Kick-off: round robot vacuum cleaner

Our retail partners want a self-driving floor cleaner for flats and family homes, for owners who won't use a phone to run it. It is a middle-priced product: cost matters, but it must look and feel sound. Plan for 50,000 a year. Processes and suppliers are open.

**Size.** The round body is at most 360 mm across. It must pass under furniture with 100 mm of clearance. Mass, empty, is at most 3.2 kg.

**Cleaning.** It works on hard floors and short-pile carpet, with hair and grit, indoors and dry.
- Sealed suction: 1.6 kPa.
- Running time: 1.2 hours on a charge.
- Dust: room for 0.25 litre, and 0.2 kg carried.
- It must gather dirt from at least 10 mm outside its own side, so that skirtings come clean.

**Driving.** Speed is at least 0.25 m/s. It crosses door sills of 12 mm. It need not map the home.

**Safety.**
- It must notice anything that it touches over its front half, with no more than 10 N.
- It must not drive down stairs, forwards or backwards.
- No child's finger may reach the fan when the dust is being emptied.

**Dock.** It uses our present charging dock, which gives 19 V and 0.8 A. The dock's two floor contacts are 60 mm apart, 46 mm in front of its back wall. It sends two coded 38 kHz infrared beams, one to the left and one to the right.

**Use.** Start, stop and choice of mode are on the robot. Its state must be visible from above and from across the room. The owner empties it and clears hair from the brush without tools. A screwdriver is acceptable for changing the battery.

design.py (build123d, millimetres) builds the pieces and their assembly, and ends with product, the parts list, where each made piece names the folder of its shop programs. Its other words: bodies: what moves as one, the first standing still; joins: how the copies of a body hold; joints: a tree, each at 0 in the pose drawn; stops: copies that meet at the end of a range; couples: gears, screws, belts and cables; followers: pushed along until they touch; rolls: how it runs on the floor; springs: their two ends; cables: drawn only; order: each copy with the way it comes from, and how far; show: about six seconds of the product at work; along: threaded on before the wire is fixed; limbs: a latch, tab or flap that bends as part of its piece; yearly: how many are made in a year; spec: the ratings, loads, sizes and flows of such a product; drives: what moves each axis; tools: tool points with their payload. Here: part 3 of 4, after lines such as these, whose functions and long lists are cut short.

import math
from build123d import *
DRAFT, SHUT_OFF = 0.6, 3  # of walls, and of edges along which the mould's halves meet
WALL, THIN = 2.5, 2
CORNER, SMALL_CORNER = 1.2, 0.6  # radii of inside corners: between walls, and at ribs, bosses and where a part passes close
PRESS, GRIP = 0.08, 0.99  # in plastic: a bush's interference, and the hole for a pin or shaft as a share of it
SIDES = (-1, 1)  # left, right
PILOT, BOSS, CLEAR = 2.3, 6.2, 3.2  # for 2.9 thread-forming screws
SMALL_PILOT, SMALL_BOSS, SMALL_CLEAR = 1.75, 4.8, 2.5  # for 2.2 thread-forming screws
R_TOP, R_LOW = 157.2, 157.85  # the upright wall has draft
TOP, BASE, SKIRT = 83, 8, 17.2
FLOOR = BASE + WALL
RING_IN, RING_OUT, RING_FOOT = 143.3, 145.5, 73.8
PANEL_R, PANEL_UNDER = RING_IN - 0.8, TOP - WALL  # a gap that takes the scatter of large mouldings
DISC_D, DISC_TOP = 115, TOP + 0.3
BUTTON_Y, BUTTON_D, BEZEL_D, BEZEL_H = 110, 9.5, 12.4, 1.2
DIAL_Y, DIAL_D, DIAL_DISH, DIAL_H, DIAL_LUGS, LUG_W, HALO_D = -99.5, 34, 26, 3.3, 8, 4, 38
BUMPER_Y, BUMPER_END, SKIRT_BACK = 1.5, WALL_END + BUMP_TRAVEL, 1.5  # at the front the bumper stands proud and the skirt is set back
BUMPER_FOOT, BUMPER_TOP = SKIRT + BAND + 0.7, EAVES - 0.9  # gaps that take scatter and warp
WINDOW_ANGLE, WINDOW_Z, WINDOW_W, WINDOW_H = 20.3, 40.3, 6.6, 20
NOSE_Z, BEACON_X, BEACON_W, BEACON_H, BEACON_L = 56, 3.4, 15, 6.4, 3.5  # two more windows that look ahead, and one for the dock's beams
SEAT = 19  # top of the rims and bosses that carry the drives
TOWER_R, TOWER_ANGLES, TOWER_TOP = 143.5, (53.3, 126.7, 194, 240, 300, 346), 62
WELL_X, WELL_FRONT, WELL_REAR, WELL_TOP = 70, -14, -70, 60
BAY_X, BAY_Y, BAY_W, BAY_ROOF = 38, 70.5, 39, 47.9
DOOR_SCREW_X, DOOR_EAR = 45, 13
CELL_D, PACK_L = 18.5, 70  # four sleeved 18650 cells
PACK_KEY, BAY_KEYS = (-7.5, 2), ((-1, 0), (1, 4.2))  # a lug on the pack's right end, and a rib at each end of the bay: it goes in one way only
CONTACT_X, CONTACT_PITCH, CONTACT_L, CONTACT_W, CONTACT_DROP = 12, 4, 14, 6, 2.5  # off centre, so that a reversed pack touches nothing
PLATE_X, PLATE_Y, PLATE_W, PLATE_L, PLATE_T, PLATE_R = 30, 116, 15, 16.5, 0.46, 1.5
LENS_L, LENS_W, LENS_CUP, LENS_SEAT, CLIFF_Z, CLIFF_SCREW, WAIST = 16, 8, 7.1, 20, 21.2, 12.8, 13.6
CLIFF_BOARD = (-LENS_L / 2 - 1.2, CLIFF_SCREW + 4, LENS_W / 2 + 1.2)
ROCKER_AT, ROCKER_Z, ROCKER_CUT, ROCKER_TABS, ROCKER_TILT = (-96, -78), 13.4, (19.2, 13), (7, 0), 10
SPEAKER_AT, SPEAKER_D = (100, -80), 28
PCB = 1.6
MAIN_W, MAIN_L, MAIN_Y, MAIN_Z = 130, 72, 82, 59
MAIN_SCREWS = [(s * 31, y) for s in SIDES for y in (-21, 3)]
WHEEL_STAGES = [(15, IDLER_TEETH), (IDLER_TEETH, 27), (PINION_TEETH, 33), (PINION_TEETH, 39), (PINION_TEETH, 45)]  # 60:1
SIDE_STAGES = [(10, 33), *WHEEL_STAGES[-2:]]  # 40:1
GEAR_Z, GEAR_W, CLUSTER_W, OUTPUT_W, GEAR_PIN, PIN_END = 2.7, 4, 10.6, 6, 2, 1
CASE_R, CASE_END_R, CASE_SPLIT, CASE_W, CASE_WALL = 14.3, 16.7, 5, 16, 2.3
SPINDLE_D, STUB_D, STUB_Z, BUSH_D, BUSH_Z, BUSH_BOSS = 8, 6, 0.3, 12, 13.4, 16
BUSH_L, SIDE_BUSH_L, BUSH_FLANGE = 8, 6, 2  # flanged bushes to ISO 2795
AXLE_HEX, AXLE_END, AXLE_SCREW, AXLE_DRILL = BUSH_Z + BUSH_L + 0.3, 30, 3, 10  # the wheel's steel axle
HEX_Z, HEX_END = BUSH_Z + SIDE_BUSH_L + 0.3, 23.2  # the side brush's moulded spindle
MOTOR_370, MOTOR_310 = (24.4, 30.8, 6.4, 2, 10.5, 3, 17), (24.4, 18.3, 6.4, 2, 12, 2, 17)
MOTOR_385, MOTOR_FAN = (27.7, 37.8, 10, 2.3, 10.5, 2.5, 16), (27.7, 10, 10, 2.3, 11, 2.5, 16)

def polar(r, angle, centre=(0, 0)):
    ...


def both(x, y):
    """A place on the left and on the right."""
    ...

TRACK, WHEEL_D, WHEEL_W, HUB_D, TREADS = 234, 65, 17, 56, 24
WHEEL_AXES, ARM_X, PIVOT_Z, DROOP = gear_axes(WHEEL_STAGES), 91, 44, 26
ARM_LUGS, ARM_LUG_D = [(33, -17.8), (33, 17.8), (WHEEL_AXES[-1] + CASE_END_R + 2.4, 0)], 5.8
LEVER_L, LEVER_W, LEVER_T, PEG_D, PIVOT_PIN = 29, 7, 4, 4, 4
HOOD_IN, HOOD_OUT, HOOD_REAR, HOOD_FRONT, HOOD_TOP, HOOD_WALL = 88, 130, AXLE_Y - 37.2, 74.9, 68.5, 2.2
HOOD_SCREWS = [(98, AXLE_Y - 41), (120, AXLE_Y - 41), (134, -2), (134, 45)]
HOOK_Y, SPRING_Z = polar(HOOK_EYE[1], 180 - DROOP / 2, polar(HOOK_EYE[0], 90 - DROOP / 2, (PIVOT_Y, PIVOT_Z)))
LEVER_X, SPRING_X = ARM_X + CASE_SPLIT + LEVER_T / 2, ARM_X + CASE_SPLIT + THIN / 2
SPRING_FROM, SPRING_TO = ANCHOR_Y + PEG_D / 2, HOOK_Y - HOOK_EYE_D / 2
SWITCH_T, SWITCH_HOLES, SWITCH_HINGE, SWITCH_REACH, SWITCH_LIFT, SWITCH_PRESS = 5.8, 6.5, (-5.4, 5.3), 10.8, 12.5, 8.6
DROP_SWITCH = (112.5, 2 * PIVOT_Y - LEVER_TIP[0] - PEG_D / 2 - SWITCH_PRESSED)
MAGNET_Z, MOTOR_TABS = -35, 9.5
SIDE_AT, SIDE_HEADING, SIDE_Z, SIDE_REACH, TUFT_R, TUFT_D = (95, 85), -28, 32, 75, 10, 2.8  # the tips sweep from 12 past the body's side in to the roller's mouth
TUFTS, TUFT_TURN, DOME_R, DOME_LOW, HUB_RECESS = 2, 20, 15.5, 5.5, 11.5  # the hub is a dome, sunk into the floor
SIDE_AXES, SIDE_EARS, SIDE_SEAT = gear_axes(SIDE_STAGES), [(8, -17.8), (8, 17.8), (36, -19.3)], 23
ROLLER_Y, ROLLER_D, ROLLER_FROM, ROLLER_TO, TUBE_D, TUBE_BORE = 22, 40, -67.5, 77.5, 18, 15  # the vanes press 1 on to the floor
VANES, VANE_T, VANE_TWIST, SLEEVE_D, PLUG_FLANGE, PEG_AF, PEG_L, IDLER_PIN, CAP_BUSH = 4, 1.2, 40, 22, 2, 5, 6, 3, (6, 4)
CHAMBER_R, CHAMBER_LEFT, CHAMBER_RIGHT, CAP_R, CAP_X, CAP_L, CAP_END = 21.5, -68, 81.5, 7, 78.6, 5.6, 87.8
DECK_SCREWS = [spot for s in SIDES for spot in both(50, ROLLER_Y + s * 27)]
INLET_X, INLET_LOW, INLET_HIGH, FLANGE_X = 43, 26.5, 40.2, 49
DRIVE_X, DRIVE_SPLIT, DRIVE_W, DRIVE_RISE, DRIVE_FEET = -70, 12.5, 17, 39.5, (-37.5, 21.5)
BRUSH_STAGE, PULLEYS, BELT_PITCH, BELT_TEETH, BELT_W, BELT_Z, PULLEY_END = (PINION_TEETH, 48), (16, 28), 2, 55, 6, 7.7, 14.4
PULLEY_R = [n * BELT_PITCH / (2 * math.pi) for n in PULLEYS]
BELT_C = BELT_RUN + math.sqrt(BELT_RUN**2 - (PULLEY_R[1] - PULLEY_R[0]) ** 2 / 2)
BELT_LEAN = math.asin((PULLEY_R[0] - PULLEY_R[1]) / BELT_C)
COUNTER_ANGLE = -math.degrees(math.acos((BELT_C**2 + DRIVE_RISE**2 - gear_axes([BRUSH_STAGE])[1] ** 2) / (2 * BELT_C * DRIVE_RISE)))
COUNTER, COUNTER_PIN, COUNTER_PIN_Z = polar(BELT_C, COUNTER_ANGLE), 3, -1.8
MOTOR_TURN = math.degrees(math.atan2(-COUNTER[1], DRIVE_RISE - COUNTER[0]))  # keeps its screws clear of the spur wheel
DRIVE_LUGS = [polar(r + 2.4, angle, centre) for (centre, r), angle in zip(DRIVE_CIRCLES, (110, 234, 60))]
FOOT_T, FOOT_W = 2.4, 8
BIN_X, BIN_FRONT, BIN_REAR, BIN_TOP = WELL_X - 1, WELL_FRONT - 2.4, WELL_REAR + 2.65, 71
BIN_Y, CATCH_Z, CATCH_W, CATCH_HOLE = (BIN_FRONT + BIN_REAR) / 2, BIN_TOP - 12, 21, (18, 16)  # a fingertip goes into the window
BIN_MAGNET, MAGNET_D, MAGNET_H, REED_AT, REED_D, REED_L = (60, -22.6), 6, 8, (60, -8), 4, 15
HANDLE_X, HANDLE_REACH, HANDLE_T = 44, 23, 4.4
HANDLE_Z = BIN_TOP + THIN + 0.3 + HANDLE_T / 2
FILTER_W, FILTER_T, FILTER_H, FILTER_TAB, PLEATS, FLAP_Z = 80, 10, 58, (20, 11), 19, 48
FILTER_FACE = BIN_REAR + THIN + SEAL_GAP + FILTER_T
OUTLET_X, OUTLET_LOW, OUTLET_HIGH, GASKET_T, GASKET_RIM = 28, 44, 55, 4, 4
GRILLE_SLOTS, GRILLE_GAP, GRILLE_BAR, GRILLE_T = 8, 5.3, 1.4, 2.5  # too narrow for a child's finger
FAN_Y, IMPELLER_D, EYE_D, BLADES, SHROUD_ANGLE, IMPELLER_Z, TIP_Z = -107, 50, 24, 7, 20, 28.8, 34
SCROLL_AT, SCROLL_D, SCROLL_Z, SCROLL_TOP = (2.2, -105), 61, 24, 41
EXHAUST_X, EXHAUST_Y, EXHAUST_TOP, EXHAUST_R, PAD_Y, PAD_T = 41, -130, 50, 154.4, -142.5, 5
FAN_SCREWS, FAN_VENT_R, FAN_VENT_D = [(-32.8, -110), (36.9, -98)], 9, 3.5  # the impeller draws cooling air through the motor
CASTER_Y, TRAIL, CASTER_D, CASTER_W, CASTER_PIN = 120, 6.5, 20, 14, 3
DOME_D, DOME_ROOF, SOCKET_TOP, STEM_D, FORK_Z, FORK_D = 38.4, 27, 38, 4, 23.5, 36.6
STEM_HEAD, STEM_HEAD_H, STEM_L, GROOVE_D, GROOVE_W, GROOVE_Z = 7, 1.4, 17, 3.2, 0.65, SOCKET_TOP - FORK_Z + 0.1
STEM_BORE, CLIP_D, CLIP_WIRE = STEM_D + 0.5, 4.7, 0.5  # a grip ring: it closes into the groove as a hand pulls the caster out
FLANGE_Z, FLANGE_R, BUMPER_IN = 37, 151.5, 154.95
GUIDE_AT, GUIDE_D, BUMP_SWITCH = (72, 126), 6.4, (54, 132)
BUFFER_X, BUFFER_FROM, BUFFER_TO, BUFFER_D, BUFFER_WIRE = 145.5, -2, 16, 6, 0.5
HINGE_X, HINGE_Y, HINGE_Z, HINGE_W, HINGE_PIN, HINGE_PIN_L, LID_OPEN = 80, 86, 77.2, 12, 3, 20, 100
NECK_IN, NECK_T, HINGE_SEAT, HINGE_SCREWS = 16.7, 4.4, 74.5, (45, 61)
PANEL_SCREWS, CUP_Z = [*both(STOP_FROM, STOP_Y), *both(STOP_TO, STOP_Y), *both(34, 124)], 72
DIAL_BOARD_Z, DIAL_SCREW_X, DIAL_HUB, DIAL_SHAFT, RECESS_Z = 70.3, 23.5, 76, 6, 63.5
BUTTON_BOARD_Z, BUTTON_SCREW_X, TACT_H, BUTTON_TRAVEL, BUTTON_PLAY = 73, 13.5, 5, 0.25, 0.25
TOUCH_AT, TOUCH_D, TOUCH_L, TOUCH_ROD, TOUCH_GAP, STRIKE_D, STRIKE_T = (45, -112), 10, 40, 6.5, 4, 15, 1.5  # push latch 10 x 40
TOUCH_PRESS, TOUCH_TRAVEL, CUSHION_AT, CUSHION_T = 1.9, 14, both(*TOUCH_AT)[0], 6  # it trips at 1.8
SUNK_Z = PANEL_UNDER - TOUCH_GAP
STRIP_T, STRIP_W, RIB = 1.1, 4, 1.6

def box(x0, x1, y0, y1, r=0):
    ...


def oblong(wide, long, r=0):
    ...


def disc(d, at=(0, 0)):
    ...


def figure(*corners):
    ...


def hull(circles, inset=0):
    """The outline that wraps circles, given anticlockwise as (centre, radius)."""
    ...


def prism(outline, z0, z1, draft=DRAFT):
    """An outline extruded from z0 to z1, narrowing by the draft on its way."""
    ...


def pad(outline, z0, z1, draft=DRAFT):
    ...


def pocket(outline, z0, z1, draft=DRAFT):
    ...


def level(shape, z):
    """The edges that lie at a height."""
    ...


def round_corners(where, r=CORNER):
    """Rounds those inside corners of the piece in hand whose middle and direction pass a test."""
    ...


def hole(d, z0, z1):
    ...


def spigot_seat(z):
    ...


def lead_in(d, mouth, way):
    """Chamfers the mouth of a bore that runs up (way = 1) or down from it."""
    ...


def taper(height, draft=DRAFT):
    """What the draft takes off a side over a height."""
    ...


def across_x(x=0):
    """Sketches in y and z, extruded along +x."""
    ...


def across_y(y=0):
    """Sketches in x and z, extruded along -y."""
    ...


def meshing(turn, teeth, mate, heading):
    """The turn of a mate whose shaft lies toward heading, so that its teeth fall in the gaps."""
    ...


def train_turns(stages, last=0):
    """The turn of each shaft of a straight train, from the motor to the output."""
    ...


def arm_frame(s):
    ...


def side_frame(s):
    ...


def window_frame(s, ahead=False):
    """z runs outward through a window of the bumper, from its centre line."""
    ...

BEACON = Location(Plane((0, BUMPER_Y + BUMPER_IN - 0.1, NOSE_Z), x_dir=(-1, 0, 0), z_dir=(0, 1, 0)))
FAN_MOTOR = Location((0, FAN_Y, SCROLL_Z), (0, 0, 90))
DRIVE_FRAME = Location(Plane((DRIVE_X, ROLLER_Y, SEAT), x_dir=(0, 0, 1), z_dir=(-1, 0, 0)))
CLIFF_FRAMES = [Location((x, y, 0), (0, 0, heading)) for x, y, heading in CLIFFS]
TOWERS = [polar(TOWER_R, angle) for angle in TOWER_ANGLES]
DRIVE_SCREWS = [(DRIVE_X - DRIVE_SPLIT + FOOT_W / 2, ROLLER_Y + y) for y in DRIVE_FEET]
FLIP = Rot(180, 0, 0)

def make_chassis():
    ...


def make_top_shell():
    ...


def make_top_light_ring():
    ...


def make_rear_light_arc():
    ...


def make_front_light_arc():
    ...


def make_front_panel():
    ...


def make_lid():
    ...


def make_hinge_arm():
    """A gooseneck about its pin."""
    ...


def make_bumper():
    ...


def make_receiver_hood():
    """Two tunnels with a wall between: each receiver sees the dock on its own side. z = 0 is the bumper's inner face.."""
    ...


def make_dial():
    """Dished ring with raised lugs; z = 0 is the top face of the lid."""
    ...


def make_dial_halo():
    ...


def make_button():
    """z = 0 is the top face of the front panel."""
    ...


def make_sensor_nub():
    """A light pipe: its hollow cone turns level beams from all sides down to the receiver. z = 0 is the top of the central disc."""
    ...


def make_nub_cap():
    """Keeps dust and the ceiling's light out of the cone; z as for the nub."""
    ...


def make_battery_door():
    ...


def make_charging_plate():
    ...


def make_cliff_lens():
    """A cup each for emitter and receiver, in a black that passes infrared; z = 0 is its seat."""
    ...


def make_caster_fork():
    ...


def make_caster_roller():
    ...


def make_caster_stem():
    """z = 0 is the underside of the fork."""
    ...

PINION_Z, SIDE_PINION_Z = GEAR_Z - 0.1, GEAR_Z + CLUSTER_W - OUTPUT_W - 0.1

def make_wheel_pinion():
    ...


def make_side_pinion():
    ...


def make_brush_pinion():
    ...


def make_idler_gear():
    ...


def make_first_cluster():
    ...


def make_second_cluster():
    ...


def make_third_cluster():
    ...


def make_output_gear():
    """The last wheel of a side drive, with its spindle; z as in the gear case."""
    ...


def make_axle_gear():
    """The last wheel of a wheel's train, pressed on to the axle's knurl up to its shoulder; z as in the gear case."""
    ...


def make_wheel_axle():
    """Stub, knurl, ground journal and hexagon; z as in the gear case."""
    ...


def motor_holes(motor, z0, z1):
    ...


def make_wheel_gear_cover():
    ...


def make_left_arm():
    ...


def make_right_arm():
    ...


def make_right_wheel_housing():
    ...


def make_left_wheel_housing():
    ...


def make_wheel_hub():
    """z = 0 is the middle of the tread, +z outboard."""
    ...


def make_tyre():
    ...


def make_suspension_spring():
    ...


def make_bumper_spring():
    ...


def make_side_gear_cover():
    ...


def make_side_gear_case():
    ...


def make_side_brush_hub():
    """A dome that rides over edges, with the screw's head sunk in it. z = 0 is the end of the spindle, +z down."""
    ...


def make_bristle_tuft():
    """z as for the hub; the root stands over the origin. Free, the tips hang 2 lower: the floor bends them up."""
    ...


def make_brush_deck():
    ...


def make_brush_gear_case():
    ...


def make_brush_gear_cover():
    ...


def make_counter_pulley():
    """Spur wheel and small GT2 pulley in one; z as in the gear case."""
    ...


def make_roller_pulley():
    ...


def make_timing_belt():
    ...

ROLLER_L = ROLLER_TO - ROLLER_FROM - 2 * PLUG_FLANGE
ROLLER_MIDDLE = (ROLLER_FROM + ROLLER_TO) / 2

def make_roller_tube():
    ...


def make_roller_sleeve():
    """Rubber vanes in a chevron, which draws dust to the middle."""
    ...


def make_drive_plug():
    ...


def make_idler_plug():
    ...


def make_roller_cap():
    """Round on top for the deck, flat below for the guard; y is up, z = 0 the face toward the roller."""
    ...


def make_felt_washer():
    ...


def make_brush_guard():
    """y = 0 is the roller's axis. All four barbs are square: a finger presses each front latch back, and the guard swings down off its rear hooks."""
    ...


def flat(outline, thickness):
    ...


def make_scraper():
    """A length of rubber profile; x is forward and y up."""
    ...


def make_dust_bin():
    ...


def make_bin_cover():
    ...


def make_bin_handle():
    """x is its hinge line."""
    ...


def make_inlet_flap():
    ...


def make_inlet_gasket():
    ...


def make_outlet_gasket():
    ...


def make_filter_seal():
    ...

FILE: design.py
def make_filter():
    """A frame with pleats; x across, y toward the dust, z up. Its tab pulls it out, and lands on the bin's rim if it is reversed."""
    step = (FILTER_W - 4) / (2 * PLEATS)
    zigzag = [(k * step - FILTER_W / 2 + 2, 3 + k % 2 * (FILTER_T - 5)) for k in range(2 * PLEATS + 1)]
    with BuildPart() as pack:
        pad(box(-FILTER_W / 2, FILTER_W / 2, 0, FILTER_T), 0, FILTER_H, 0)
        fillet(level(pack.part, 0).filter_by(Axis.Y), 1)  # as round as its seal, and clear of the corners of the bin's guides
        pocket(figure((zigzag[0][0], -1), *zigzag, (zigzag[-1][0], -1)), THIN, FILTER_H - THIN, 0)
        pocket(figure((zigzag[0][0], FILTER_T + 1), *[(x, y + 1.5) for x, y in zigzag], (zigzag[-1][0], FILTER_T + 1)), THIN, FILTER_H - THIN, 0)
        pad(box(-FILTER_TAB[0] / 2, FILTER_TAB[0] / 2, 1, FILTER_T + FILTER_TAB[1], 3), FILTER_H - 1.5, FILTER_H, 0)
    return pack.part


# ---- Fan
def exhaust_outline():
    return box(-EXHAUST_X - THIN, EXHAUST_X + THIN, -R_LOW, EXHAUST_Y + THIN, 2) & disc(2 * EXHAUST_R)


def scroll_outline():
    x, y = SCROLL_AT
    flare = figure((x, y), (x + SCROLL_D / 2 + THIN - 0.2, y), (EXHAUST_X + THIN - 0.2, EXHAUST_Y - 1), (x, EXHAUST_Y - 1))
    return disc(SCROLL_D + 2 * THIN, SCROLL_AT) + flare + exhaust_outline()


def fan_vents(z0, z1):
    with PolarLocations(FAN_VENT_R, 4, 45):
        hole(FAN_VENT_D, z0, z1)


def make_fan_scroll():
    (x, y), floor = SCROLL_AT, SCROLL_Z + THIN
    with BuildPart() as scroll:
        pad(scroll_outline(), SCROLL_Z, SCROLL_TOP)
        with Locations(*FAN_SCREWS):
            pad(disc(7.4), SCROLL_Z, SCROLL_TOP)
            pocket(disc(CLEAR + 0.4), SCROLL_TOP, SCROLL_Z)
            spigot_seat(SCROLL_Z)
        pocket(disc(SCROLL_D, SCROLL_AT), SCROLL_TOP, floor)
        pocket(box(-EXHAUST_X, EXHAUST_X, -R_LOW, EXHAUST_Y) - disc(SCROLL_D + 2 * THIN, SCROLL_AT), SCROLL_TOP, floor)
        pocket(figure((12, y - 10), (x + SCROLL_D / 2 - 0.4, y), (EXHAUST_X - 0.4, EXHAUST_Y - 1), (EXHAUST_X - 0.4, PAD_Y), (12, PAD_Y)), SCROLL_TOP, floor)
        round_corners(lambda at, way: abs(at.Z - floor) < 0.1, THIN / 2)
        with Locations(FAN_MOTOR):
            motor_holes(MOTOR_FAN, 0, THIN)
            fan_vents(0, THIN)
    return scroll.part


def plenum(grow=0):
    """The air room over the impeller's eye, in plan."""
    half = OUTLET_X + grow
    return figure((-half, WELL_REAR), (-half, FAN_Y + 8), (-12 - grow, FAN_Y - 15 - grow), (12 + grow, FAN_Y - 15 - grow), (half, FAN_Y + 8), (half, WELL_REAR))


def plenum_core():
    core = (across_y(WELL_REAR) * prism(box(-OUTLET_X, OUTLET_X, OUTLET_LOW, OUTLET_HIGH, 3), 0, WELL_REAR - FAN_Y + 15) & prism(plenum(), SCROLL_Z, WELL_TOP, 0)).solid()
    return core.fillet(THIN / 2, core.edges().filter_by(lambda edge: (edge @ 0.5).Y < FAN_Y + 8.01))


def exhaust_core():
    core = prism(box(-EXHAUST_X, EXHAUST_X, -R_LOW, PAD_Y + 5), SCROLL_TOP, EXHAUST_TOP, SHUT_OFF)
    return core.fillet(THIN / 2, level(core, EXHAUST_TOP))


def make_fan_duct():
    """Lid of the scroll, with the way from the bin to the eye and the hood over the exhaust."""
    with BuildPart() as duct:
        pad(scroll_outline(), SCROLL_TOP, SCROLL_TOP + THIN)
        with Locations(*FAN_SCREWS):
            pad(disc(7.4), SCROLL_TOP, SCROLL_TOP + THIN)
            hole(CLEAR, SCROLL_TOP, SCROLL_TOP + THIN)
        pad(plenum(2.2), SCROLL_TOP, OUTLET_HIGH + THIN)
        pad(box(-OUTLET_X - 4.5, OUTLET_X + 4.5, WELL_REAR - WALL, WELL_REAR), SCROLL_TOP, WELL_TOP)
        pad(box(-OUTLET_X - 4.2, OUTLET_X + 4.2, WELL_REAR - 1, WELL_REAR), SCROLL_TOP, WELL_TOP, 0)
        pad(exhaust_outline() & box(-R_LOW, R_LOW, -R_LOW, PAD_Y + 7), SCROLL_TOP, EXHAUST_TOP + THIN)
        round_corners(lambda at, way: abs(way.Z) < 0.1 and abs(at.X) < OUTLET_X - 4, THIN / 2)
        add([exhaust_core(), plenum_core()], mode=Mode.SUBTRACT)
        pocket(disc(EYE_D + 3.6, (0, FAN_Y)), SCROLL_TOP, OUTLET_LOW + 1)
    return duct.part


def make_fan_grille():
    """Stands in the duct's mouth, flush with its flange; z runs into the duct."""
    wide, high = 2 * OUTLET_X - 0.1, OUTLET_HIGH - OUTLET_LOW - 0.1
    with BuildPart() as grille:
        pad(oblong(wide, high, 3), 0, GRILLE_T, 0)
        with GridLocations(GRILLE_GAP + GRILLE_BAR, 0, GRILLE_SLOTS, 1):
            pocket(oblong(GRILLE_GAP, high - 2 * GRILLE_BAR, 2), 0, GRILLE_T, 0)
    return grille.part


def shroud_height(r):
    return TIP_Z + (IMPELLER_D / 2 - r) * math.tan(math.radians(SHROUD_ANGLE))


def make_impeller():
    """Back plate, hub and backward-curved blades; it turns clockwise from above."""
    plate, tip, eye = IMPELLER_Z + 1.2, IMPELLER_D / 2, EYE_D / 2
    with BuildPart() as impeller:
        pad(disc(IMPELLER_D), IMPELLER_Z, plate, 0)
        with BuildSketch(mode=Mode.PRIVATE) as blade:
            SlotArc(Edge.make_three_point_arc(polar(eye + 1, 0), polar(18.5, 33), polar(tip - 1.2, 56)), 1.6)
        with PolarLocations(0, BLADES):
            pad(blade.face(), plate, shroud_height(eye), 1.2)
        with BuildSketch(Plane.XZ):
            Polygon((eye - 1, shroud_height(eye - 1)), (tip + 1, shroud_height(tip + 1)), (tip + 1, SCROLL_TOP), (eye - 1, SCROLL_TOP), align=None)
        revolve(axis=Axis.Z, mode=Mode.SUBTRACT)
        pad(disc(6.4), plate, SCROLL_Z + MOTOR_FAN[4] + 1.2, 4)
        hole(MOTOR_FAN[3] * GRIP, IMPELLER_Z, SCROLL_Z + MOTOR_FAN[4])  # the shaft's end stops on its floor
        lead_in(MOTOR_FAN[3], IMPELLER_Z, 1)
    return impeller.part


def make_impeller_shroud():
    tip, eye = IMPELLER_D / 2, EYE_D / 2
    with BuildPart() as shroud:
        with BuildSketch(Plane.XZ):
            Polygon((tip, TIP_Z), (tip, TIP_Z + 1.2), (eye + 1.15, shroud_height(eye + 1.15) + 1.2), (eye + 1.1, SCROLL_TOP + 1.5), (eye + 0.05, SCROLL_TOP + 1.5),
                    (eye, shroud_height(eye)), align=None)
        revolve(axis=Axis.Z)
        round_corners(lambda at, way: True, SMALL_CORNER)
    return shroud.part


def make_lid_cushion():
    """Carries the lid opposite the latch, and gives as that is pressed."""
    return flat(disc(12), CUSHION_T)


def make_silencing_pad():
    return flat(oblong(2 * EXHAUST_X - 0.4, EXHAUST_TOP - SCROLL_Z - THIN, 0.5), PAD_T)


# ---- Bare circuit boards
ENCODER_OUTLINE, ENCODER_HOLE, TAB_HOLE, ENCODER_PLUG = [((0, 0), 12), ((4.5, 16.5), 3), ((-4.5, 16.5), 3)], 7, 2.2, 15.3
DIAL_BOARD, BUTTON_BOARD, DIAL_PLUGS = (54, 41, 12), (35, 15, 3), (-4, 6.5)
ENCODER_LEGS, TACT_LEGS = [(-2.5, -7.2), (0, -7.2), (2.5, -7.2), *both(2.5, 7.2)], [*both(4, 2.25), *both(4, -2.25)]


def board(outline, holes):
    with BuildPart() as pcb:
        extrude(outline, PCB, dir=(0, 0, 1))
        for at, d in holes:
            with Locations(at):
                hole(d, 0, PCB)
    return pcb.part


def make_main_board():
    return board(oblong(MAIN_W, MAIN_L, 3), [(at, CLEAR) for at in MAIN_SCREWS])


def make_encoder_board():
    return board(hull(ENCODER_OUTLINE), [((0, 0), ENCODER_HOLE), *[(at, TAB_HOLE) for at in ((0, MOTOR_TABS), (0, -MOTOR_TABS))]])


def make_cliff_board():
    return board(box(CLIFF_BOARD[0], CLIFF_BOARD[1], -CLIFF_BOARD[2], CLIFF_BOARD[2], 1.5), [((CLIFF_SCREW, 0), CLEAR)])


def make_dial_board():
    return board(oblong(*DIAL_BOARD), [(at, SMALL_CLEAR) for at in both(DIAL_SCREW_X, 0)])


def make_button_board():
    return board(oblong(*BUTTON_BOARD), [(at, SMALL_CLEAR) for at in both(BUTTON_SCREW_X, 0)])


# ---- Bought parts
def pan_screw(d, length, head, high, point):
    with BuildPart() as screw:
        with BuildSketch(Plane.XZ):
            tip = 0.1 * d if point > 1 else 0.38 * d
            Polygon((0, -length), (tip, -length), (d / 2, point - length), (d / 2, 0), (head / 2, 0), (head / 2, 0.5 * high), (0.32 * head, high), (0, high), align=None)
        revolve(axis=Axis.Z)
        pocket(oblong(0.5 * head, 0.12 * head) + oblong(0.12 * head, 0.5 * head), high, 0.4 * high, 0)
    return screw.part


def make_tapping_screw(d, length):
    return pan_screw(d, length, *{2.2: (4.2, 1.83), 2.9: (5.5, 2.41)}[d], 0.8 * d)


def make_machine_screw(d, length):
    return pan_screw(d, length, *{2: (4, 1.6), 2.5: (5, 2.1), 3: (5.6, 2.4)}[d], 0.12 * d)


def make_pin(d, length):
    with BuildPart() as pin:
        pad(disc(d), 0, length, 0)
        chamfer(pin.edges().filter_by(GeomType.CIRCLE), 0.1 * d)
    return pin.part


def make_ring(bore, outside, high):
    with BuildPart() as ring:
        pad(disc(outside), 0, high, 0)
        hole(bore, 0, high)
    return ring.part


def make_bush(bore, outside, long):
    with BuildPart() as bush:
        add(make_ring(bore, outside, long))
        chamfer(bush.edges().filter_by(GeomType.CIRCLE), 0.2)
    return bush.part


def make_flanged_bush(long):
    with BuildPart() as bush:
        add(make_bush(SPINDLE_D, BUSH_D, long))
        pad(disc(BUSH_BOSS) - disc(BUSH_D - 1), long - BUSH_FLANGE, long, 0)
    return bush.part


def make_grip_ring():
    with BuildPart() as ring:
        with BuildSketch(Plane.XZ):
            with Locations(((CLIP_D - CLIP_WIRE) / 2, CLIP_WIRE / 2)):
                Circle(CLIP_WIRE / 2)
        revolve(axis=Axis.Z, revolution_arc=295)
    return ring.part


def make_motor(size, tabs=2.5):
    """The can's front lies on z = 0; screws and terminals lie along y."""
    d, long, boss, shaft, _, screw, pitch = size
    with BuildPart() as motor:
        pad(disc(d), 0, 2.5 - long, 0)
        fillet(motor.edges().sort_by(Axis.Z)[-1], 0.8)
        pad(disc(d - 0.8), 2.5 - long, -long, 0)
        pad(disc(boss), -long - 1.5, 1.6, 0)
        with GridLocations(0, 2 * MOTOR_TABS, 1, 2):
            pad(oblong(1.9, 0.4), -long, -long - tabs, 0)
        with GridLocations(0, pitch, 1, 2):
            hole(screw, 0, -4)
        hole(shaft + 0.04, -long - 1.5, 1.6)
    return motor.part


def make_fan_motor():
    with BuildPart() as motor:
        add(make_motor(MOTOR_FAN, 1.5))
        fan_vents(0, -MOTOR_FAN[1])
    return motor.part


def make_motor_shaft(size, rear=1.2):
    with BuildPart() as shaft:
        pad(disc(size[3]), -size[1] - rear, size[4], 0)
        chamfer(shaft.edges().filter_by(GeomType.CIRCLE), 0.2)
    return shaft.part


def make_microswitch():
    with BuildPart() as case:
        pad(box(-6.4, 6.4, -1.5, 5), 0, SWITCH_T, 0)
        chamfer(case.edges().filter_by(Axis.Z), 0.4)
        with Locations(*both(SWITCH_HOLES / 2, 0)):
            hole(2, 0, SWITCH_T)
        with Locations((-1.5, 3.6, SWITCH_T / 2)):
            Box(2.5, 2.8, 1.7, mode=Mode.SUBTRACT)
        with Locations((*SWITCH_HINGE, SWITCH_T / 2)):
            Cylinder(0.65, 3.4, mode=Mode.SUBTRACT)
        pocket(box(-6.4, 6.4, -1.5, 5) - box(-6.2, 6.2, -1.3, 4.8), SWITCH_T - 1.2, SWITCH_T - 1.05, 0)  # joint of case and cover
    return case.part


def make_microswitch_terminals():
    with BuildPart() as terminals:
        with Locations(*[(x, -3.25, SWITCH_T / 2) for x in (-5.08, 0, 5.08)]):
            Box(0.5, 3.5, 1.2)
    return terminals.part


def make_microswitch_lever():
    with BuildPart() as lever:
        with Locations(Location((*SWITCH_HINGE, SWITCH_T / 2), (0, 0, SWITCH_LIFT))):
            Cylinder(0.6, 3.2)
            Box(SWITCH_REACH, 0.3, 3.2, align=(Align.MIN, Align.CENTER, Align.CENTER))
        with Locations(across_y(6.1) * Pos(-1.5, SWITCH_T / 2)):
            pad(disc(1.6), 0, 2.1, 0)
    return lever.part


def make_tact_switch():
    with BuildPart() as body:
        pad(oblong(6, 6), 0, 3.1, 0)
        pad(oblong(5.7, 5.7), 3.1, 3.5, 0)  # steel cover, and the pegs that rivet it on
        with GridLocations(4.56, 4.56, 2, 2):
            pad(disc(0.84), 3.5, 3.7, 0)
        hole(3.7, 2.2, 3.7)
        leg = [(2.7, 1), (2.7, 1.3), (3.7, 1.3), (3.7, 0.3), (4.5, 0.3), (4.5, 0), (3.4, 0), (3.4, 1)]
        for x, y in TACT_LEGS:
            add(across_y(y) * prism(figure(*[(math.copysign(u, x), z) for u, z in leg]), -0.35, 0.35, 0))
    return body.part


def make_tact_plunger():
    with BuildPart() as plunger:
        pad(disc(3.5), 2.7, TACT_H, 0)
        chamfer(plunger.edges().sort_by(Axis.Z)[-1], 0.15)
    return plunger.part


def make_dial_encoder():
    with BuildPart() as body:
        pad(oblong(12, 12.4, 0.8), 0, 4, 0)
        pad(disc(7.5), 4, 4.8, 0)
        with Locations(*ENCODER_LEGS):
            pad(oblong(0.8, 2.4), 0, 0.3, 0)
        hole(DIAL_SHAFT + 0.1, 1, 4.8)
    return body.part


def make_dial_shaft():
    top = TOP - 1.7 - DIAL_BOARD_Z
    with BuildPart() as shaft:
        pad(disc(DIAL_SHAFT), 1.5, top, 0)
        chamfer(shaft.edges().sort_by(Axis.Z)[-1], 0.4)
    return shaft.part


def make_rocker_housing():
    """Snaps into a cut-out of 19.2 x 13."""
    long, wide = ROCKER_CUT
    with BuildPart() as housing:
        pad(oblong(21, 15, 1), 0, 2, 0)
        pad(oblong(long - 0.3, wide - 0.3), 0, -12.5, 0)
        for s in SIDES:
            add(across_y() * prism(figure((s * (long / 2 - 0.2), -0.8), (s * (long / 2 + 0.55), -2.9), (s * (long / 2 - 0.2), -8.1)), -2.9, 2.9, 0))
        pocket(oblong(long - 2.3, wide - 1.7), 2, -4.6, 0)
        with Locations(across_y() * Pos(0, 1)):
            hole(1.3, -6.1, 6.1)
        with Locations(*[(x, 0) for x in ROCKER_TABS]):
            pad(oblong(0.8, 4.8), -12.5, -20, 0)
    return housing.part


def make_rocker():
    with BuildPart() as rocker:
        with Locations(across_y() * Location((0, 1), (0, 0, ROCKER_TILT))):
            pad(disc(16.6) & figure((0, 1.3), (-8.5, 2.8), (-8.5, -2), (8.5, -2), (8.5, 2.8)), -5.5, 5.5, 0)
            pad(disc(1.2), -6.05, 6.05, 0)
    return rocker.part


def make_speaker():
    r = SPEAKER_D / 2
    with BuildPart() as speaker:
        with BuildSketch(Plane.XZ):
            Polygon((0, 1), (5, 2), (r - 2, 0.5), (r - 2, 0), (r, 0), (r, 1.1), (r - 1.5, 1.1), (r - 3, 3.1), (6.75, 3.1), (6.75, 5), (0, 5), align=None)
        revolve(axis=Axis.Z)
    return speaker.part

def make_battery_pack():
    """Two by two cells along x, with the protection board and a key at one end and a contact plate on top."""
    with BuildPart() as pack:
        with BuildSketch(Plane.YZ):
            with GridLocations(CELL_D, CELL_D, 2, 2):
                Circle(CELL_D / 2)
            Rectangle(1.6 * CELL_D, 1.6 * CELL_D)
        extrude(amount=PACK_L / 2 - 1.5, both=True)
        with Locations(across_x()):
            pad(oblong(30, 30, 6), -PACK_L / 2, PACK_L / 2, 0)
            pad(box(*PACK_KEY, -13, 13, 1), PACK_L / 2, PACK_L / 2 + 2.2, 0)
        with Locations((CONTACT_X, 0)):
            pad(oblong(CONTACT_L, CONTACT_W + 2, 1), 0, CELL_D + 0.2 - CONTACT_DROP, 0)
    return pack.part


def make_battery_contacts():
    """Snaps into the bay's roof, whose underside is z = 0. The pins are drawn pressed in by half their stroke."""
    with BuildPart() as block:
        pad(oblong(CONTACT_L + 3, CONTACT_W + 3, 1), 0, -1, 0)
        pad(oblong(CONTACT_L, CONTACT_W), 0, 3.8, 0)
        for s in SIDES:
            add(across_y() * prism(figure((s * (CONTACT_L / 2 - 0.1), THIN), (s * (CONTACT_L / 2 + 0.6), THIN), (s * (CONTACT_L / 2 - 0.1), 3.8)), -1.5, 1.5, 0))
        with GridLocations(CONTACT_PITCH, 0, 3, 1):
            pad(disc(1.5), -CONTACT_DROP, 5.8, 0)
    return block.part


def make_led_strip(outside, sweep):
    """Bent round z, symmetric about +y, its LEDs facing outward."""
    with BuildPart() as strip:
        with BuildSketch(Plane.XZ.rotated((0, 0, 90 - sweep / 2))):
            add(box(outside - STRIP_T, outside, 0, STRIP_W))
        revolve(axis=Axis.Z, revolution_arc=sweep)
    return strip.part


def make_wall_sensor():
    """z as for the bumper's window; its two lenses look through it."""
    seat = BUMPER_IN - 0.1
    with BuildPart() as sensor:
        pad(oblong(WINDOW_W + 3, WINDOW_H + 4, 1), seat - 8, seat, 0)
        pad(oblong(WINDOW_W - 0.4, WINDOW_H - 0.3, 3), seat, seat + 1.3, 0)
        with GridLocations(0, 10, 1, 2):
            pad(disc(4), seat + 1.3, seat + 1.8, 30)
    return sensor.part


def make_infrared_receiver():
    with BuildPart() as receiver:
        pad(oblong(6, 7, 0.5), 0, -3.5, 0)
        pad(disc(1.7), 0, 1.5, 0)
    return receiver.part


def make_latch_barrel():
    """z = 0 is its seat. The four ribs are drawn as the hole crushes them."""
    with BuildPart() as barrel:
        pad(disc(12.5), 0, 0.6, 0)
        pad(disc(TOUCH_D - 0.3), 0, -TOUCH_L, 0)
        chamfer(barrel.edges().sort_by(Axis.Z)[0], 0.8)
        with PolarLocations(0, 4):
            pad(box(TOUCH_ROD / 2, TOUCH_D / 2 + 0.02, -0.4, 0.4), -2, -26, 0)
        hole(TOUCH_ROD + 0.2, 0.6, 2 - TOUCH_L)
    return barrel.part


def make_latch_plunger():
    with BuildPart() as plunger:
        pad(disc(TOUCH_ROD), TOUCH_GAP - STRIKE_T - 2 * TOUCH_TRAVEL, TOUCH_GAP - STRIKE_T, 0)
        chamfer(plunger.edges().sort_by(Axis.Z)[-1], 0.4)
    return plunger.part


def make_latch_strike():
    with BuildPart() as strike:
        pad(disc(STRIKE_D), TOUCH_GAP - STRIKE_T, TOUCH_GAP, 0)
        with Locations(Pos(0, 0, TOUCH_GAP - STRIKE_T) * FLIP):
            CounterSinkHole(1.6, 3, counter_sink_angle=90)
    return strike.part


# ---- Places
ALONG_Y = Rot(-90, 0, 0)
WHEEL_TURNS = train_turns(WHEEL_STAGES)
SIDE_TURNS = {s: train_turns(SIDE_STAGES, s * TUFT_TURN) for s in SIDES}


def shaft_place(frame, axes, turns, k, z=0.0):
    return frame * Pos(axes[k], 0, z) * Rot(0, 0, turns[k])


def wheel_shaft(s, k, z=0.0):
    return shaft_place(arm_frame(s), WHEEL_AXES, WHEEL_TURNS, k, z)


def side_shaft(s, k, z=0.0):
    return shaft_place(side_frame(s), SIDE_AXES, SIDE_TURNS[s], k, z)


def train_shafts(k, z=0.0):
    """A shaft of all four trains, counted from the output: wheels first, then side brushes."""
    return [shaft(s, k, z) for shaft in (wheel_shaft, side_shaft) for s in SIDES]


def switch_place(at, z, facing, flipped):
    """A microswitch on its two pins, its lever toward +y or -y."""
    turn = Rot(0, 0, 0 if facing > 0 else 180)
    return Pos(*at, z + SWITCH_T * flipped) * turn * Rot(0, 180 * flipped, 0)


DROP_PLACES = [switch_place((s * DROP_SWITCH[0], DROP_SWITCH[1]), HOOD_TOP, 1, s > 0) for s in SIDES]
BUMP_PLACES = [switch_place((s * BUMP_SWITCH[0], BUMP_SWITCH[1]), FLANGE_Z - SWITCH_T / 2, -1, s > 0) for s in SIDES]
PRESSED = Pos(*SWITCH_HINGE) * Rot(0, 0, -SWITCH_PRESS) * Pos(-SWITCH_HINGE[0], -SWITCH_HINGE[1])
BELT_HEADING = COUNTER_ANGLE + 180
COUNTER_TURN = BELT_HEADING + math.degrees(math.pi / 2 - BELT_LEAN + BELT_PITCH / 2 / PULLEY_R[0])
ROLLER_TURN = BELT_HEADING + math.degrees(math.pi / 2 - BELT_LEAN - (BELT_PITCH / 2 - BELT_C * math.cos(BELT_LEAN)) / PULLEY_R[1])
PINION_TURN = meshing(COUNTER_TURN, BRUSH_STAGE[1], BRUSH_STAGE[0], MOTOR_TURN)
BRUSH_MOTOR = DRIVE_FRAME * Location((DRIVE_RISE, 0), MOTOR_TURN)
ROCKER = Pos(*ROCKER_AT, ROCKER_Z) * FLIP
FLAP = across_y(BIN_FRONT - THIN - taper(BIN_TOP - FLAP_Z)) * Pos(0, FLAP_Z) * Rot(-DRAFT, 0, 0)
FILTER = Location((0, FILTER_FACE - FILTER_T + taper(BIN_TOP - FLOOR - THIN), FLOOR + THIN), (DRAFT, 0, 0))


def on_roller(x):
    return DRIVE_FRAME * Pos(0, 0, DRIVE_X - x) * Rot(0, 0, ROLLER_TURN)


def encoder_frame(s):
    """On the motor's end cap, with the plug below it."""
    return arm_frame(s) * Pos(0, 0, -MOTOR_370[1]) * FLIP * Rot(0, 0, 180 * (s > 0))


def motor_screws(place, size, wall):
    return [place * Pos(0, e * size[6] / 2, wall) for e in SIDES]


if __name__ == "__main__":
    screw_6, slim_screw_9, screw_9 = make_tapping_screw(2.2, 6.5), make_tapping_screw(2.2, 9.5), make_tapping_screw(2.9, 9.5)
    first_cluster, second_cluster, third_cluster, output_gear = make_first_cluster(), make_second_cluster(), make_third_cluster(), make_output_gear()
    gear_pin, receiver = make_pin(GEAR_PIN, CASE_W - 2 * PIN_END), make_infrared_receiver()
    gear_cover, wheel_pinion, hub, tyre = make_wheel_gear_cover(), make_wheel_pinion(), make_wheel_hub(), make_tyre()
    side_case, side_cover, side_pinion, side_hub, tuft = make_side_gear_case(), make_side_gear_cover(), make_side_pinion(), make_side_brush_hub(), make_bristle_tuft()
    switch, switch_lever, hinge_arm = make_microswitch(), make_microswitch_lever(), make_hinge_arm()
    lens, cliff_board, encoder_board, plate = make_cliff_lens(), make_cliff_board(), make_encoder_board(), make_charging_plate()
    lower_strip, wall_sensor = make_led_strip(R_LOW - WALL - THIN - 0.15, 170), make_wall_sensor()
    wheel_centre = TRACK / 2 - ARM_X

    assembly = Compound(children=[
        Location() * make_chassis(),  # Chassis-1
        Location() * make_top_shell(),  # Top shell-1
        *[Pos(*at, TOWER_TOP - WALL) * FLIP * screw_9 for at in TOWERS],  # Shell screw
        Location() * make_top_light_ring(),  # Top light ring-1
        Location((0, 0, RING_FOOT), (0, 0, 180)) * make_led_strip(RING_IN - 0.1, 356),  # Top LED strip-1
        Rot(0, 0, 180) * make_rear_light_arc(),  # Rear light arc-1
        Location((0, 0, SKIRT + 0.8), (0, 0, 180)) * lower_strip,  # Lower LED strip-1
        Location() * make_front_panel(),  # Front panel-1
        *[Pos(*at, CUP_Z - THIN) * FLIP * screw_9 for at in PANEL_SCREWS],  # Panel screw
        Pos(0, BUTTON_Y, TOP) * make_button(),  # Button-1
        Pos(0, BUTTON_Y, BUTTON_BOARD_Z - PCB) * make_button_board(),  # Button board-1
        Pos(0, BUTTON_Y, BUTTON_BOARD_Z) * make_tact_switch(),  # Start switch-1
        Pos(0, BUTTON_Y, BUTTON_BOARD_Z) * make_tact_plunger(),  # Start switch plunger-1
        *[Pos(*at, BUTTON_BOARD_Z - PCB) * FLIP * screw_6 for at in both(BUTTON_SCREW_X, BUTTON_Y)],  # Button board screw
        Pos(*TOUCH_AT, SUNK_Z) * make_latch_barrel(),  # Latch barrel-1
        Pos(*TOUCH_AT, SUNK_Z) * make_latch_plunger(),  # Latch plunger-1
        Pos(*CUSHION_AT, PANEL_UNDER - CUSHION_T) * make_lid_cushion(),  # Lid cushion-1

        Location() * make_lid(),  # Lid-1
        *[across_x(s * HINGE_X) * Pos(HINGE_Y, HINGE_Z) * hinge_arm for s in SIDES],  # Hinge arm
        *[across_x(s * HINGE_X - HINGE_PIN_L / 2) * Pos(HINGE_Y, HINGE_Z) * make_pin(HINGE_PIN, HINGE_PIN_L) for s in SIDES],  # Hinge pin
        *[Pos(s * HINGE_X, y, HINGE_SEAT - NECK_T) * FLIP * slim_screw_9 for s in SIDES for y in HINGE_SCREWS],  # Hinge screw
        Pos(0, 0, DISC_TOP) * make_sensor_nub(),  # Sensor nub-1
        Pos(0, 0, DISC_TOP) * make_nub_cap(),  # Nub cap-1
        Pos(0, 0, PANEL_UNDER) * receiver,  # Infrared receiver-1
        Pos(*TOUCH_AT, SUNK_Z) * make_latch_strike(),  # Latch strike-1
        Pos(0, DIAL_Y, TOP) * make_dial_halo(),  # Dial halo-1
        Pos(0, DIAL_Y, DIAL_BOARD_Z - PCB) * make_dial_board(),  # Dial board-1
        Pos(0, DIAL_Y, DIAL_BOARD_Z) * make_dial_encoder(),  # Dial encoder-1
        Pos(0, DIAL_Y, DIAL_BOARD_Z) * make_dial_shaft(),  # Dial encoder shaft-1
        Pos(0, DIAL_Y, TOP) * make_dial(),  # Dial-1
        *[Pos(*at, DIAL_BOARD_Z - PCB) * FLIP * screw_6 for at in both(DIAL_SCREW_X, DIAL_Y)],  # Dial board screw

        Location() * make_bumper(),  # Bumper-1
        Pos(0, BUMPER_Y) * make_front_light_arc(),  # Front light arc-1
        Pos(0, BUMPER_Y, BUMPER_FOOT) * lower_strip,  # Lower LED strip-2
        *[window_frame(s, ahead) * wall_sensor for ahead in (False, True) for s in SIDES],  # Wall sensor
        BEACON * make_receiver_hood(),  # Receiver hood-1
        *[BEACON * Pos(-s * BEACON_X, 0, -BEACON_L) * receiver for s in SIDES],  # Dock receiver
        *[Pos(*at, FLANGE_Z) * ALONG_Y * make_bumper_spring() for at in both(BUFFER_X, BUFFER_FROM)],  # Bumper spring
        *[Pos(*at, FLANGE_Z + 1.2) * make_ring(3.2, 9, 0.8) for at in both(*GUIDE_AT)],  # Bumper washer
        *[Pos(*at, FLANGE_Z + 2) * screw_9 for at in both(*GUIDE_AT)],  # Bumper screw
        *[place * switch for place in DROP_PLACES + BUMP_PLACES],  # Microswitch
        *[place * make_microswitch_terminals() for place in DROP_PLACES + BUMP_PLACES],  # Microswitch terminals
        *[place * switch_lever for place in DROP_PLACES + [at * PRESSED for at in BUMP_PLACES]],  # Microswitch lever

        Location() * make_left_wheel_housing(),  # Left wheel housing-1
        Location() * make_right_wheel_housing(),  # Right wheel housing-1
        *[Pos(s * x, y, SEAT + WALL) * screw_9 for s in SIDES for x, y in HOOD_SCREWS],  # Housing screw
        arm_frame(-1) * make_left_arm(),  # Left arm-1
        arm_frame(1) * make_right_arm(),  # Right arm-1
        *[arm_frame(s) * gear_cover for s in SIDES],  # Wheel gear cover
        *[arm_frame(s) * Pos(*at, CASE_SPLIT - FOOT_T) * FLIP * slim_screw_9 for s in SIDES for at in ARM_LUGS],  # Arm screw
        *[arm_frame(s) * Pos(0, 0, HOOD_OUT + 1.5 - ARM_X - 14) * make_pin(PIVOT_PIN, 14) for s in SIDES],  # Pivot pin
        *[Pos(s * SPRING_X, SPRING_FROM, SPRING_Z) * ALONG_Y * make_suspension_spring() for s in SIDES],  # Suspension spring
        *[arm_frame(s) * make_motor(MOTOR_370, 3.6) for s in SIDES],  # Wheel motor
        *[arm_frame(s) * make_motor_shaft(MOTOR_370, 8.4) for s in SIDES],  # Wheel motor shaft
        *[place * make_machine_screw(3, 5) for s in SIDES for place in motor_screws(arm_frame(s), MOTOR_370, CASE_WALL)],  # Wheel motor screw
        *[encoder_frame(s) * encoder_board for s in SIDES],  # Encoder board
        *[arm_frame(s) * Pos(0, 0, MAGNET_Z) * FLIP * make_ring(MOTOR_370[3] - 0.03, 12, 3) for s in SIDES],  # Encoder magnet
        *[wheel_shaft(s, 0, PINION_Z) * wheel_pinion for s in SIDES],  # Wheel pinion
        *[wheel_shaft(s, 1, GEAR_Z) * make_idler_gear() for s in SIDES],  # Idler gear
        *[wheel_shaft(s, 2, GEAR_Z) * first_cluster for s in SIDES],  # First cluster
        *[place * FLIP * second_cluster for place in train_shafts(-3, GEAR_Z + CLUSTER_W)],  # Second cluster
        *[place * third_cluster for place in train_shafts(-2, GEAR_Z)],  # Third cluster
        *[wheel_shaft(s, -1) * make_axle_gear() for s in SIDES],  # Axle gear
        *[wheel_shaft(s, -1) * make_wheel_axle() for s in SIDES],  # Wheel axle
        *[wheel_shaft(s, -1, BUSH_Z) * make_flanged_bush(BUSH_L) for s in SIDES],  # Axle bush
        *[wheel_shaft(s, k, PIN_END) * gear_pin for s in SIDES for k in (1, 2, 3, 4)],  # Gear pin
        *[side_shaft(s, k, PIN_END) * gear_pin for s in SIDES for k in (1, 2)],  # Gear pin
        *[wheel_shaft(s, -1, wheel_centre) * hub for s in SIDES],  # Wheel hub
        *[wheel_shaft(s, -1, wheel_centre) * tyre for s in SIDES],  # Tyre
        *[wheel_shaft(s, -1, AXLE_END + THIN) * make_machine_screw(AXLE_SCREW, 8) for s in SIDES],  # Axle screw

        *[side_frame(s) * side_case for s in SIDES],  # Side gear case
        *[side_frame(s) * side_cover for s in SIDES],  # Side gear cover
        *[side_frame(s) * Pos(*at, CASE_SPLIT - FOOT_T) * FLIP * make_tapping_screw(2.9, 13) for s in SIDES for at in SIDE_EARS],  # Side drive screw
        *[side_frame(s) * make_motor(MOTOR_310) for s in SIDES],  # Side motor
        *[side_frame(s) * make_motor_shaft(MOTOR_310) for s in SIDES],  # Side motor shaft
        *[place * make_machine_screw(2, 5) for s in SIDES for place in motor_screws(side_frame(s), MOTOR_310, CASE_WALL)],  # Side motor screw
        *[side_shaft(s, 0, SIDE_PINION_Z) * side_pinion for s in SIDES],  # Side pinion
        *[side_shaft(s, -1) * output_gear for s in SIDES],  # Output gear
        *[side_shaft(s, -1, BUSH_Z) * make_flanged_bush(SIDE_BUSH_L) for s in SIDES],  # Spindle bush
        *[side_shaft(s, -1, HEX_END) * side_hub for s in SIDES],  # Side brush hub
        *[side_shaft(s, -1, HEX_END) * Rot(0, 0, 360 * k / TUFTS) * Pos(TUFT_R, 0) * tuft for s in SIDES for k in range(TUFTS)],  # Bristle tuft
        *[side_shaft(s, -1, SIDE_Z - DOME_LOW - 1.9) * slim_screw_9 for s in SIDES],  # Spindle screw

        Location() * make_brush_deck(),  # Brush deck-1
        *[Pos(*at, SEAT + WALL) * screw_9 for at in DECK_SCREWS],  # Deck screw
        DRIVE_FRAME * make_brush_gear_case(),  # Brush gear case-1
        DRIVE_FRAME * make_brush_gear_cover(),  # Brush gear cover-1
        *[DRIVE_FRAME * Pos(*at, DRIVE_SPLIT + THIN) * screw_6 for at in DRIVE_LUGS],  # Brush cover screw
        *[Pos(*at, SEAT + FOOT_T) * screw_9 for at in DRIVE_SCREWS],  # Brush drive screw
        BRUSH_MOTOR * make_motor(MOTOR_385, 5),  # Brush motor-1
        BRUSH_MOTOR * make_motor_shaft(MOTOR_385),  # Brush motor shaft-1
        *[place * make_machine_screw(2.5, 5) for place in motor_screws(BRUSH_MOTOR, MOTOR_385, 2.2) + motor_screws(FAN_MOTOR, MOTOR_FAN, THIN)],  # Motor screw
        BRUSH_MOTOR * Location((0, 0, PINION_Z), (0, 0, PINION_TURN - MOTOR_TURN)) * make_brush_pinion(),  # Brush pinion-1
        DRIVE_FRAME * Pos(*COUNTER, COUNTER_PIN_Z) * make_pin(COUNTER_PIN, 18),  # Counter pin-1
        DRIVE_FRAME * Location(COUNTER, COUNTER_TURN) * make_counter_pulley(),  # Counter pulley-1
        DRIVE_FRAME * Location((*COUNTER, BELT_Z), (0, 0, BELT_HEADING)) * make_timing_belt(),  # Timing belt-1
        on_roller(DRIVE_X) * make_roller_pulley(),  # Roller pulley-1
        DRIVE_FRAME * Pos(0, 0, 1) * make_ring(10.7, 16, 5),  # Bearing outer ring-1
        DRIVE_FRAME * Pos(0, 0, 1) * make_ring(8, 10.6, 5),  # Bearing inner ring-1
        on_roller(ROLLER_MIDDLE) * make_roller_tube(),  # Roller tube-1
        on_roller(ROLLER_MIDDLE) * make_roller_sleeve(),  # Roller sleeve-1
        on_roller(ROLLER_FROM + PLUG_FLANGE) * FLIP * make_drive_plug(),  # Drive plug-1
        on_roller(ROLLER_TO - PLUG_FLANGE) * make_idler_plug(),  # Idler plug-1
        on_roller(CAP_X + CAP_L - 0.7) * make_pin(IDLER_PIN, 12),  # Idler pin-1
        on_roller(ROLLER_TO + 1) * make_felt_washer(),  # Felt washer-1
        across_x(CAP_X) * Pos(ROLLER_Y, SEAT) * make_roller_cap(),  # Roller cap-1
        across_x(CAP_X) * Pos(ROLLER_Y, SEAT) * make_bush(IDLER_PIN + 0.03, *CAP_BUSH),  # Cap bush-1
        Pos(0, ROLLER_Y) * make_brush_guard(),  # Brush guard-1
        across_x(ROLLER_MIDDLE - ROLLER_L / 2) * Pos(ROLLER_Y, 0) * make_scraper(),  # Scraper-1

        Location() * make_dust_bin(),  # Dust bin-1
        Location() * make_bin_cover(),  # Bin cover-1
        Pos(0, BIN_Y, HANDLE_Z) * make_bin_handle(),  # Bin handle-1
        *[across_x(s * (HANDLE_X - 1) - 4) * Pos(BIN_Y, HANDLE_Z) * make_pin(2, 8) for s in SIDES],  # Handle pin
        Pos(*BIN_MAGNET, FLOOR + 0.3) * make_pin(MAGNET_D, MAGNET_H),  # Bin magnet-1
        Pos(*REED_AT, FLOOR) * make_pin(REED_D, REED_L),  # Bin sensor-1
        FLAP * make_inlet_flap(),  # Inlet flap-1
        FILTER * make_filter(),  # Filter-1
        FILTER * across_y() * Pos(0, FILTER_H / 2) * make_filter_seal(),  # Filter seal-1
        across_y(WELL_FRONT) * Pos(0, (INLET_LOW + INLET_HIGH) / 2) * make_inlet_gasket(),  # Inlet gasket-1
        across_y(WELL_REAR + GASKET_T) * Pos(0, (OUTLET_LOW + 1 + OUTLET_HIGH) / 2) * make_outlet_gasket(),  # Outlet gasket-1

        Location() * make_fan_scroll(),  # Fan scroll-1
        Location() * make_fan_duct(),  # Fan duct-1
        *[Pos(*at, SCROLL_TOP + THIN) * make_tapping_screw(2.9, 25) for at in FAN_SCREWS],  # Fan screw
        across_y(WELL_REAR) * Pos(0, (OUTLET_LOW + OUTLET_HIGH) / 2) * make_fan_grille(),  # Fan grille-1
        FAN_MOTOR * make_fan_motor(),  # Fan motor-1
        FAN_MOTOR * make_motor_shaft(MOTOR_FAN),  # Fan motor shaft-1
        Pos(0, FAN_Y) * make_impeller(),  # Impeller-1
        Pos(0, FAN_Y) * make_impeller_shroud(),  # Impeller shroud-1
        across_y(PAD_Y) * Pos(0, (SCROLL_Z + THIN + EXHAUST_TOP) / 2) * make_silencing_pad(),  # Silencing pad-1

        Pos(0, CASTER_Y) * make_caster_fork(),  # Caster fork-1
        Pos(0, CASTER_Y, FORK_Z) * make_caster_stem(),  # Caster stem-1
        Pos(0, CASTER_Y, FORK_Z + GROOVE_Z + 0.02) * make_grip_ring(),  # Caster clip-1
        across_x() * Pos(CASTER_Y - TRAIL, CASTER_D / 2) * make_caster_roller(),  # Caster roller-1
        across_x(-10) * Pos(CASTER_Y - TRAIL, CASTER_D / 2) * make_pin(CASTER_PIN, 20),  # Caster pin-1

        Pos(0, BAY_Y, BAY_ROOF - 0.2 - CELL_D) * make_battery_pack(),  # Battery pack-1
        Pos(CONTACT_X, BAY_Y, BAY_ROOF) * make_battery_contacts(),  # Battery contacts-1
        Pos(0, BAY_Y) * make_battery_door(),  # Battery door-1
        *[Pos(*at, FLOOR) * FLIP * screw_9 for at in both(DOOR_SCREW_X, BAY_Y)],  # Door screw
        *[Pos(*at, BASE) * plate for at in both(PLATE_X, PLATE_Y)],  # Charging plate
        *[frame * Pos(0, 0, LENS_SEAT) * lens for frame in CLIFF_FRAMES],  # Cliff lens
        *[frame * Pos(0, 0, CLIFF_Z) * cliff_board for frame in CLIFF_FRAMES],  # Cliff board
        *[frame * Pos(CLIFF_SCREW, 0, CLIFF_Z + PCB) * screw_9 for frame in CLIFF_FRAMES],  # Cliff screw
        Pos(0, MAIN_Y, MAIN_Z) * make_main_board(),  # Main board-1
        *[Pos(x, MAIN_Y + y, MAIN_Z + PCB) * screw_9 for x, y in MAIN_SCREWS],  # Main board screw
        ROCKER * make_rocker_housing(),  # Main switch-1
        ROCKER * make_rocker(),  # Main switch rocker-1

        Pos(*SPEAKER_AT, FLOOR + 1) * make_speaker(),  # Speaker-1
    ])


# ---- The product
UP, DOWN, AHEAD, AFT, LEFT, RIGHT = [0, 0, 1], [0, 0, -1], [0, 1, 0], [0, -1, 0], [-1, 0, 0], [1, 0, 0]
HANDS = list(zip((1, 2), SIDES, ("left", "right")))
MICROSWITCH, TACT_SWITCH = "subminiature microswitch with lever, 13 x 6, 3 A, PCB, operating position 7 +-0.4", "tactile switch 6 x 6 x 5, surface mount, 1.6 N"
ROCKER_SWITCH = "rectangular rocker switch 21 x 15, cut-out 19.2 x 13, 1-pole, 10 A"
PUSH_LATCH = "magnetic push latch 10 x 40, drill-in, 14 mm travel, with strike"
BLACK, INSIDE, GLOW = "#2b2b2d plastic", "#3a3a3d plastic", "#a8f0ff plastic"


def copies(name, first, count=1):
    return [f"{name}-{k}" for k in range(first, first + count)]


def microswitch(k):
    return [f"Microswitch{part}-{k}" for part in ("", " terminals", " lever")]


def point(place, *local):
    return [round(v, 3) for v in (place * Pos(*local)).position]


def way(place):
    return [round(v, 5) for v in place.z_axis.direction]


def made(material, finish, *names, **more):
    return {name: {"folder": name.lower().replace(" ", "_"), "material": material, "finish": finish, **more} for name in names}


def bought(size, *names, **more):
    return {name: {"bought": size, **more} for name in names}


def knurled_pin(d, length, *names):
    """Knurled only where it is held, and smooth where something turns on it."""
    return bought(f"knurled pin {d} x {length}, hardened stainless", *names, material="stainless steel 420", finish="stainless steel", grams=round(0.0062 * d**2 * length, 2))


def motor_unit(name, sold_as, size, grams):
    pitch = {2: 0.4, 2.5: 0.45, 3: 0.5}[size[5]]
    threads = [{"male": False, "d": size[5], "pitch": pitch, "from": [0, e * size[6] / 2, 0], "to": [0, e * size[6] / 2, -4]} for e in SIDES]
    return {**bought(sold_as, name, material="steel", finish="zinc steel", grams=grams, threads=threads),
            **bought(sold_as, f"{name} shaft", material="steel", finish="steel", grams=round(0.0062 * size[3] ** 2 * (size[1] + size[4] + 2), 1))}


pieces = {
    **made("PC-ABS", BLACK, "Chassis", "Top shell", "Front panel", "Lid", "Bumper", "Battery door"),
    **made("PC-ABS", INSIDE, "Brush deck", "Brush guard", "Fan scroll", "Fan duct", "Bin cover"),
    **made("ABS", "#1c1c1e plastic", "Dial", "Receiver hood"),
    **made("ABS", INSIDE, "Roller tube", "Drive plug", "Idler plug", "Roller cap", "Side brush hub", "Fan grille"),
    **made("ABS", "#d9d9d4 plastic", "Impeller", "Impeller shroud"),
    **made("ABS", "#38b6cf plastic", "Bin handle"),
    **made("PC", "clear", "Dust bin"),
    **made("SAN", GLOW, "Top light ring", "Rear light arc", "Front light arc"),
    **made("PC", GLOW, "Dial halo", "Button"),
    **made("PC", "#141416 plastic", "Sensor nub", "Nub cap", "Cliff lens"),
    **made("PA6-GF30", "#4a4a4e plastic", "Left wheel housing", "Right wheel housing", "Left arm", "Right arm", "Wheel gear cover",
           "Side gear case", "Side gear cover", "Brush gear case", "Brush gear cover", "Wheel hub", "Hinge arm"),
    **made("acetal (POM)", "white plastic", "Idler gear", "Brush pinion", "Second cluster", "Output gear", "Axle gear", "Roller pulley"),
    **made("PA6", "#e8e0c4 plastic", "Wheel pinion", "Side pinion", "First cluster", "Third cluster", "Counter pulley", "Caster roller"),
    **made("acetal (POM)", INSIDE, "Caster fork"),
    **made("rubber NR", "dark grey rubber", "Tyre", "Scraper"),
    **made("rubber NR", "#38b6cf rubber", "Roller sleeve", "Inlet flap"),
    # The seals are of closed-cell foam with an adhesive back; pad and cushion are of open-cell foam
    **made("foam", "dark grey foam", "Inlet gasket", "Outlet gasket", "Filter seal", "Silencing pad", "Lid cushion"),
    **made("felt", "grey felt", "Felt washer"),
    **made("stainless steel 304", "stainless steel", "Suspension spring", "Bumper spring"),  # hard-drawn spring wire
    **made("cold-heading steel C10C", "zinc steel", "Caster stem"),
    **made("cold-heading steel C10C", "blackened steel", "Wheel axle"),
    **made("brass C260", "nickel", "Charging plate", set=True),
    **made("FR4", "green", "Main board", "Encoder board", "Cliff board", "Dial board", "Button board"),
    **motor_unit("Wheel motor", "brushed DC motor 370, 12 V 3 W, 5600 rpm, stall 0.012 N m at 0.9 A, knurled shaft at both ends", MOTOR_370, 51),
    **motor_unit("Side motor", "brushed DC motor 310, 12 V 1 W, 6500 rpm, stall 0.004 N m at 0.35 A, knurled shaft", MOTOR_310, 29),
    **motor_unit("Brush motor", "brushed DC motor RS-385, 12 V 8 W, 9500 rpm, stall 0.05 N m at 4.3 A, knurled shaft", MOTOR_385, 75),
    **motor_unit("Fan motor", "brushless fan motor 28 x 10 with driver, ball bearings and vented can, 14.4 V 17 W, 18000 rpm, knurled shaft", MOTOR_FAN, 32),
    **bought("TAPPING 2.9x9.5", "Shell screw", "Panel screw", "Bumper screw", "Housing screw", "Deck screw", "Brush drive screw", "Door screw", "Cliff screw", "Main board screw"),
    **bought("TAPPING 2.2x6.5", "Button board screw", "Dial board screw", "Brush cover screw"),
    **bought("TAPPING 2.2x9.5", "Spindle screw", "Hinge screw", "Arm screw"), **bought("TAPPING 2.9x13", "Side drive screw"), **bought("TAPPING 2.9x25", "Fan screw"),
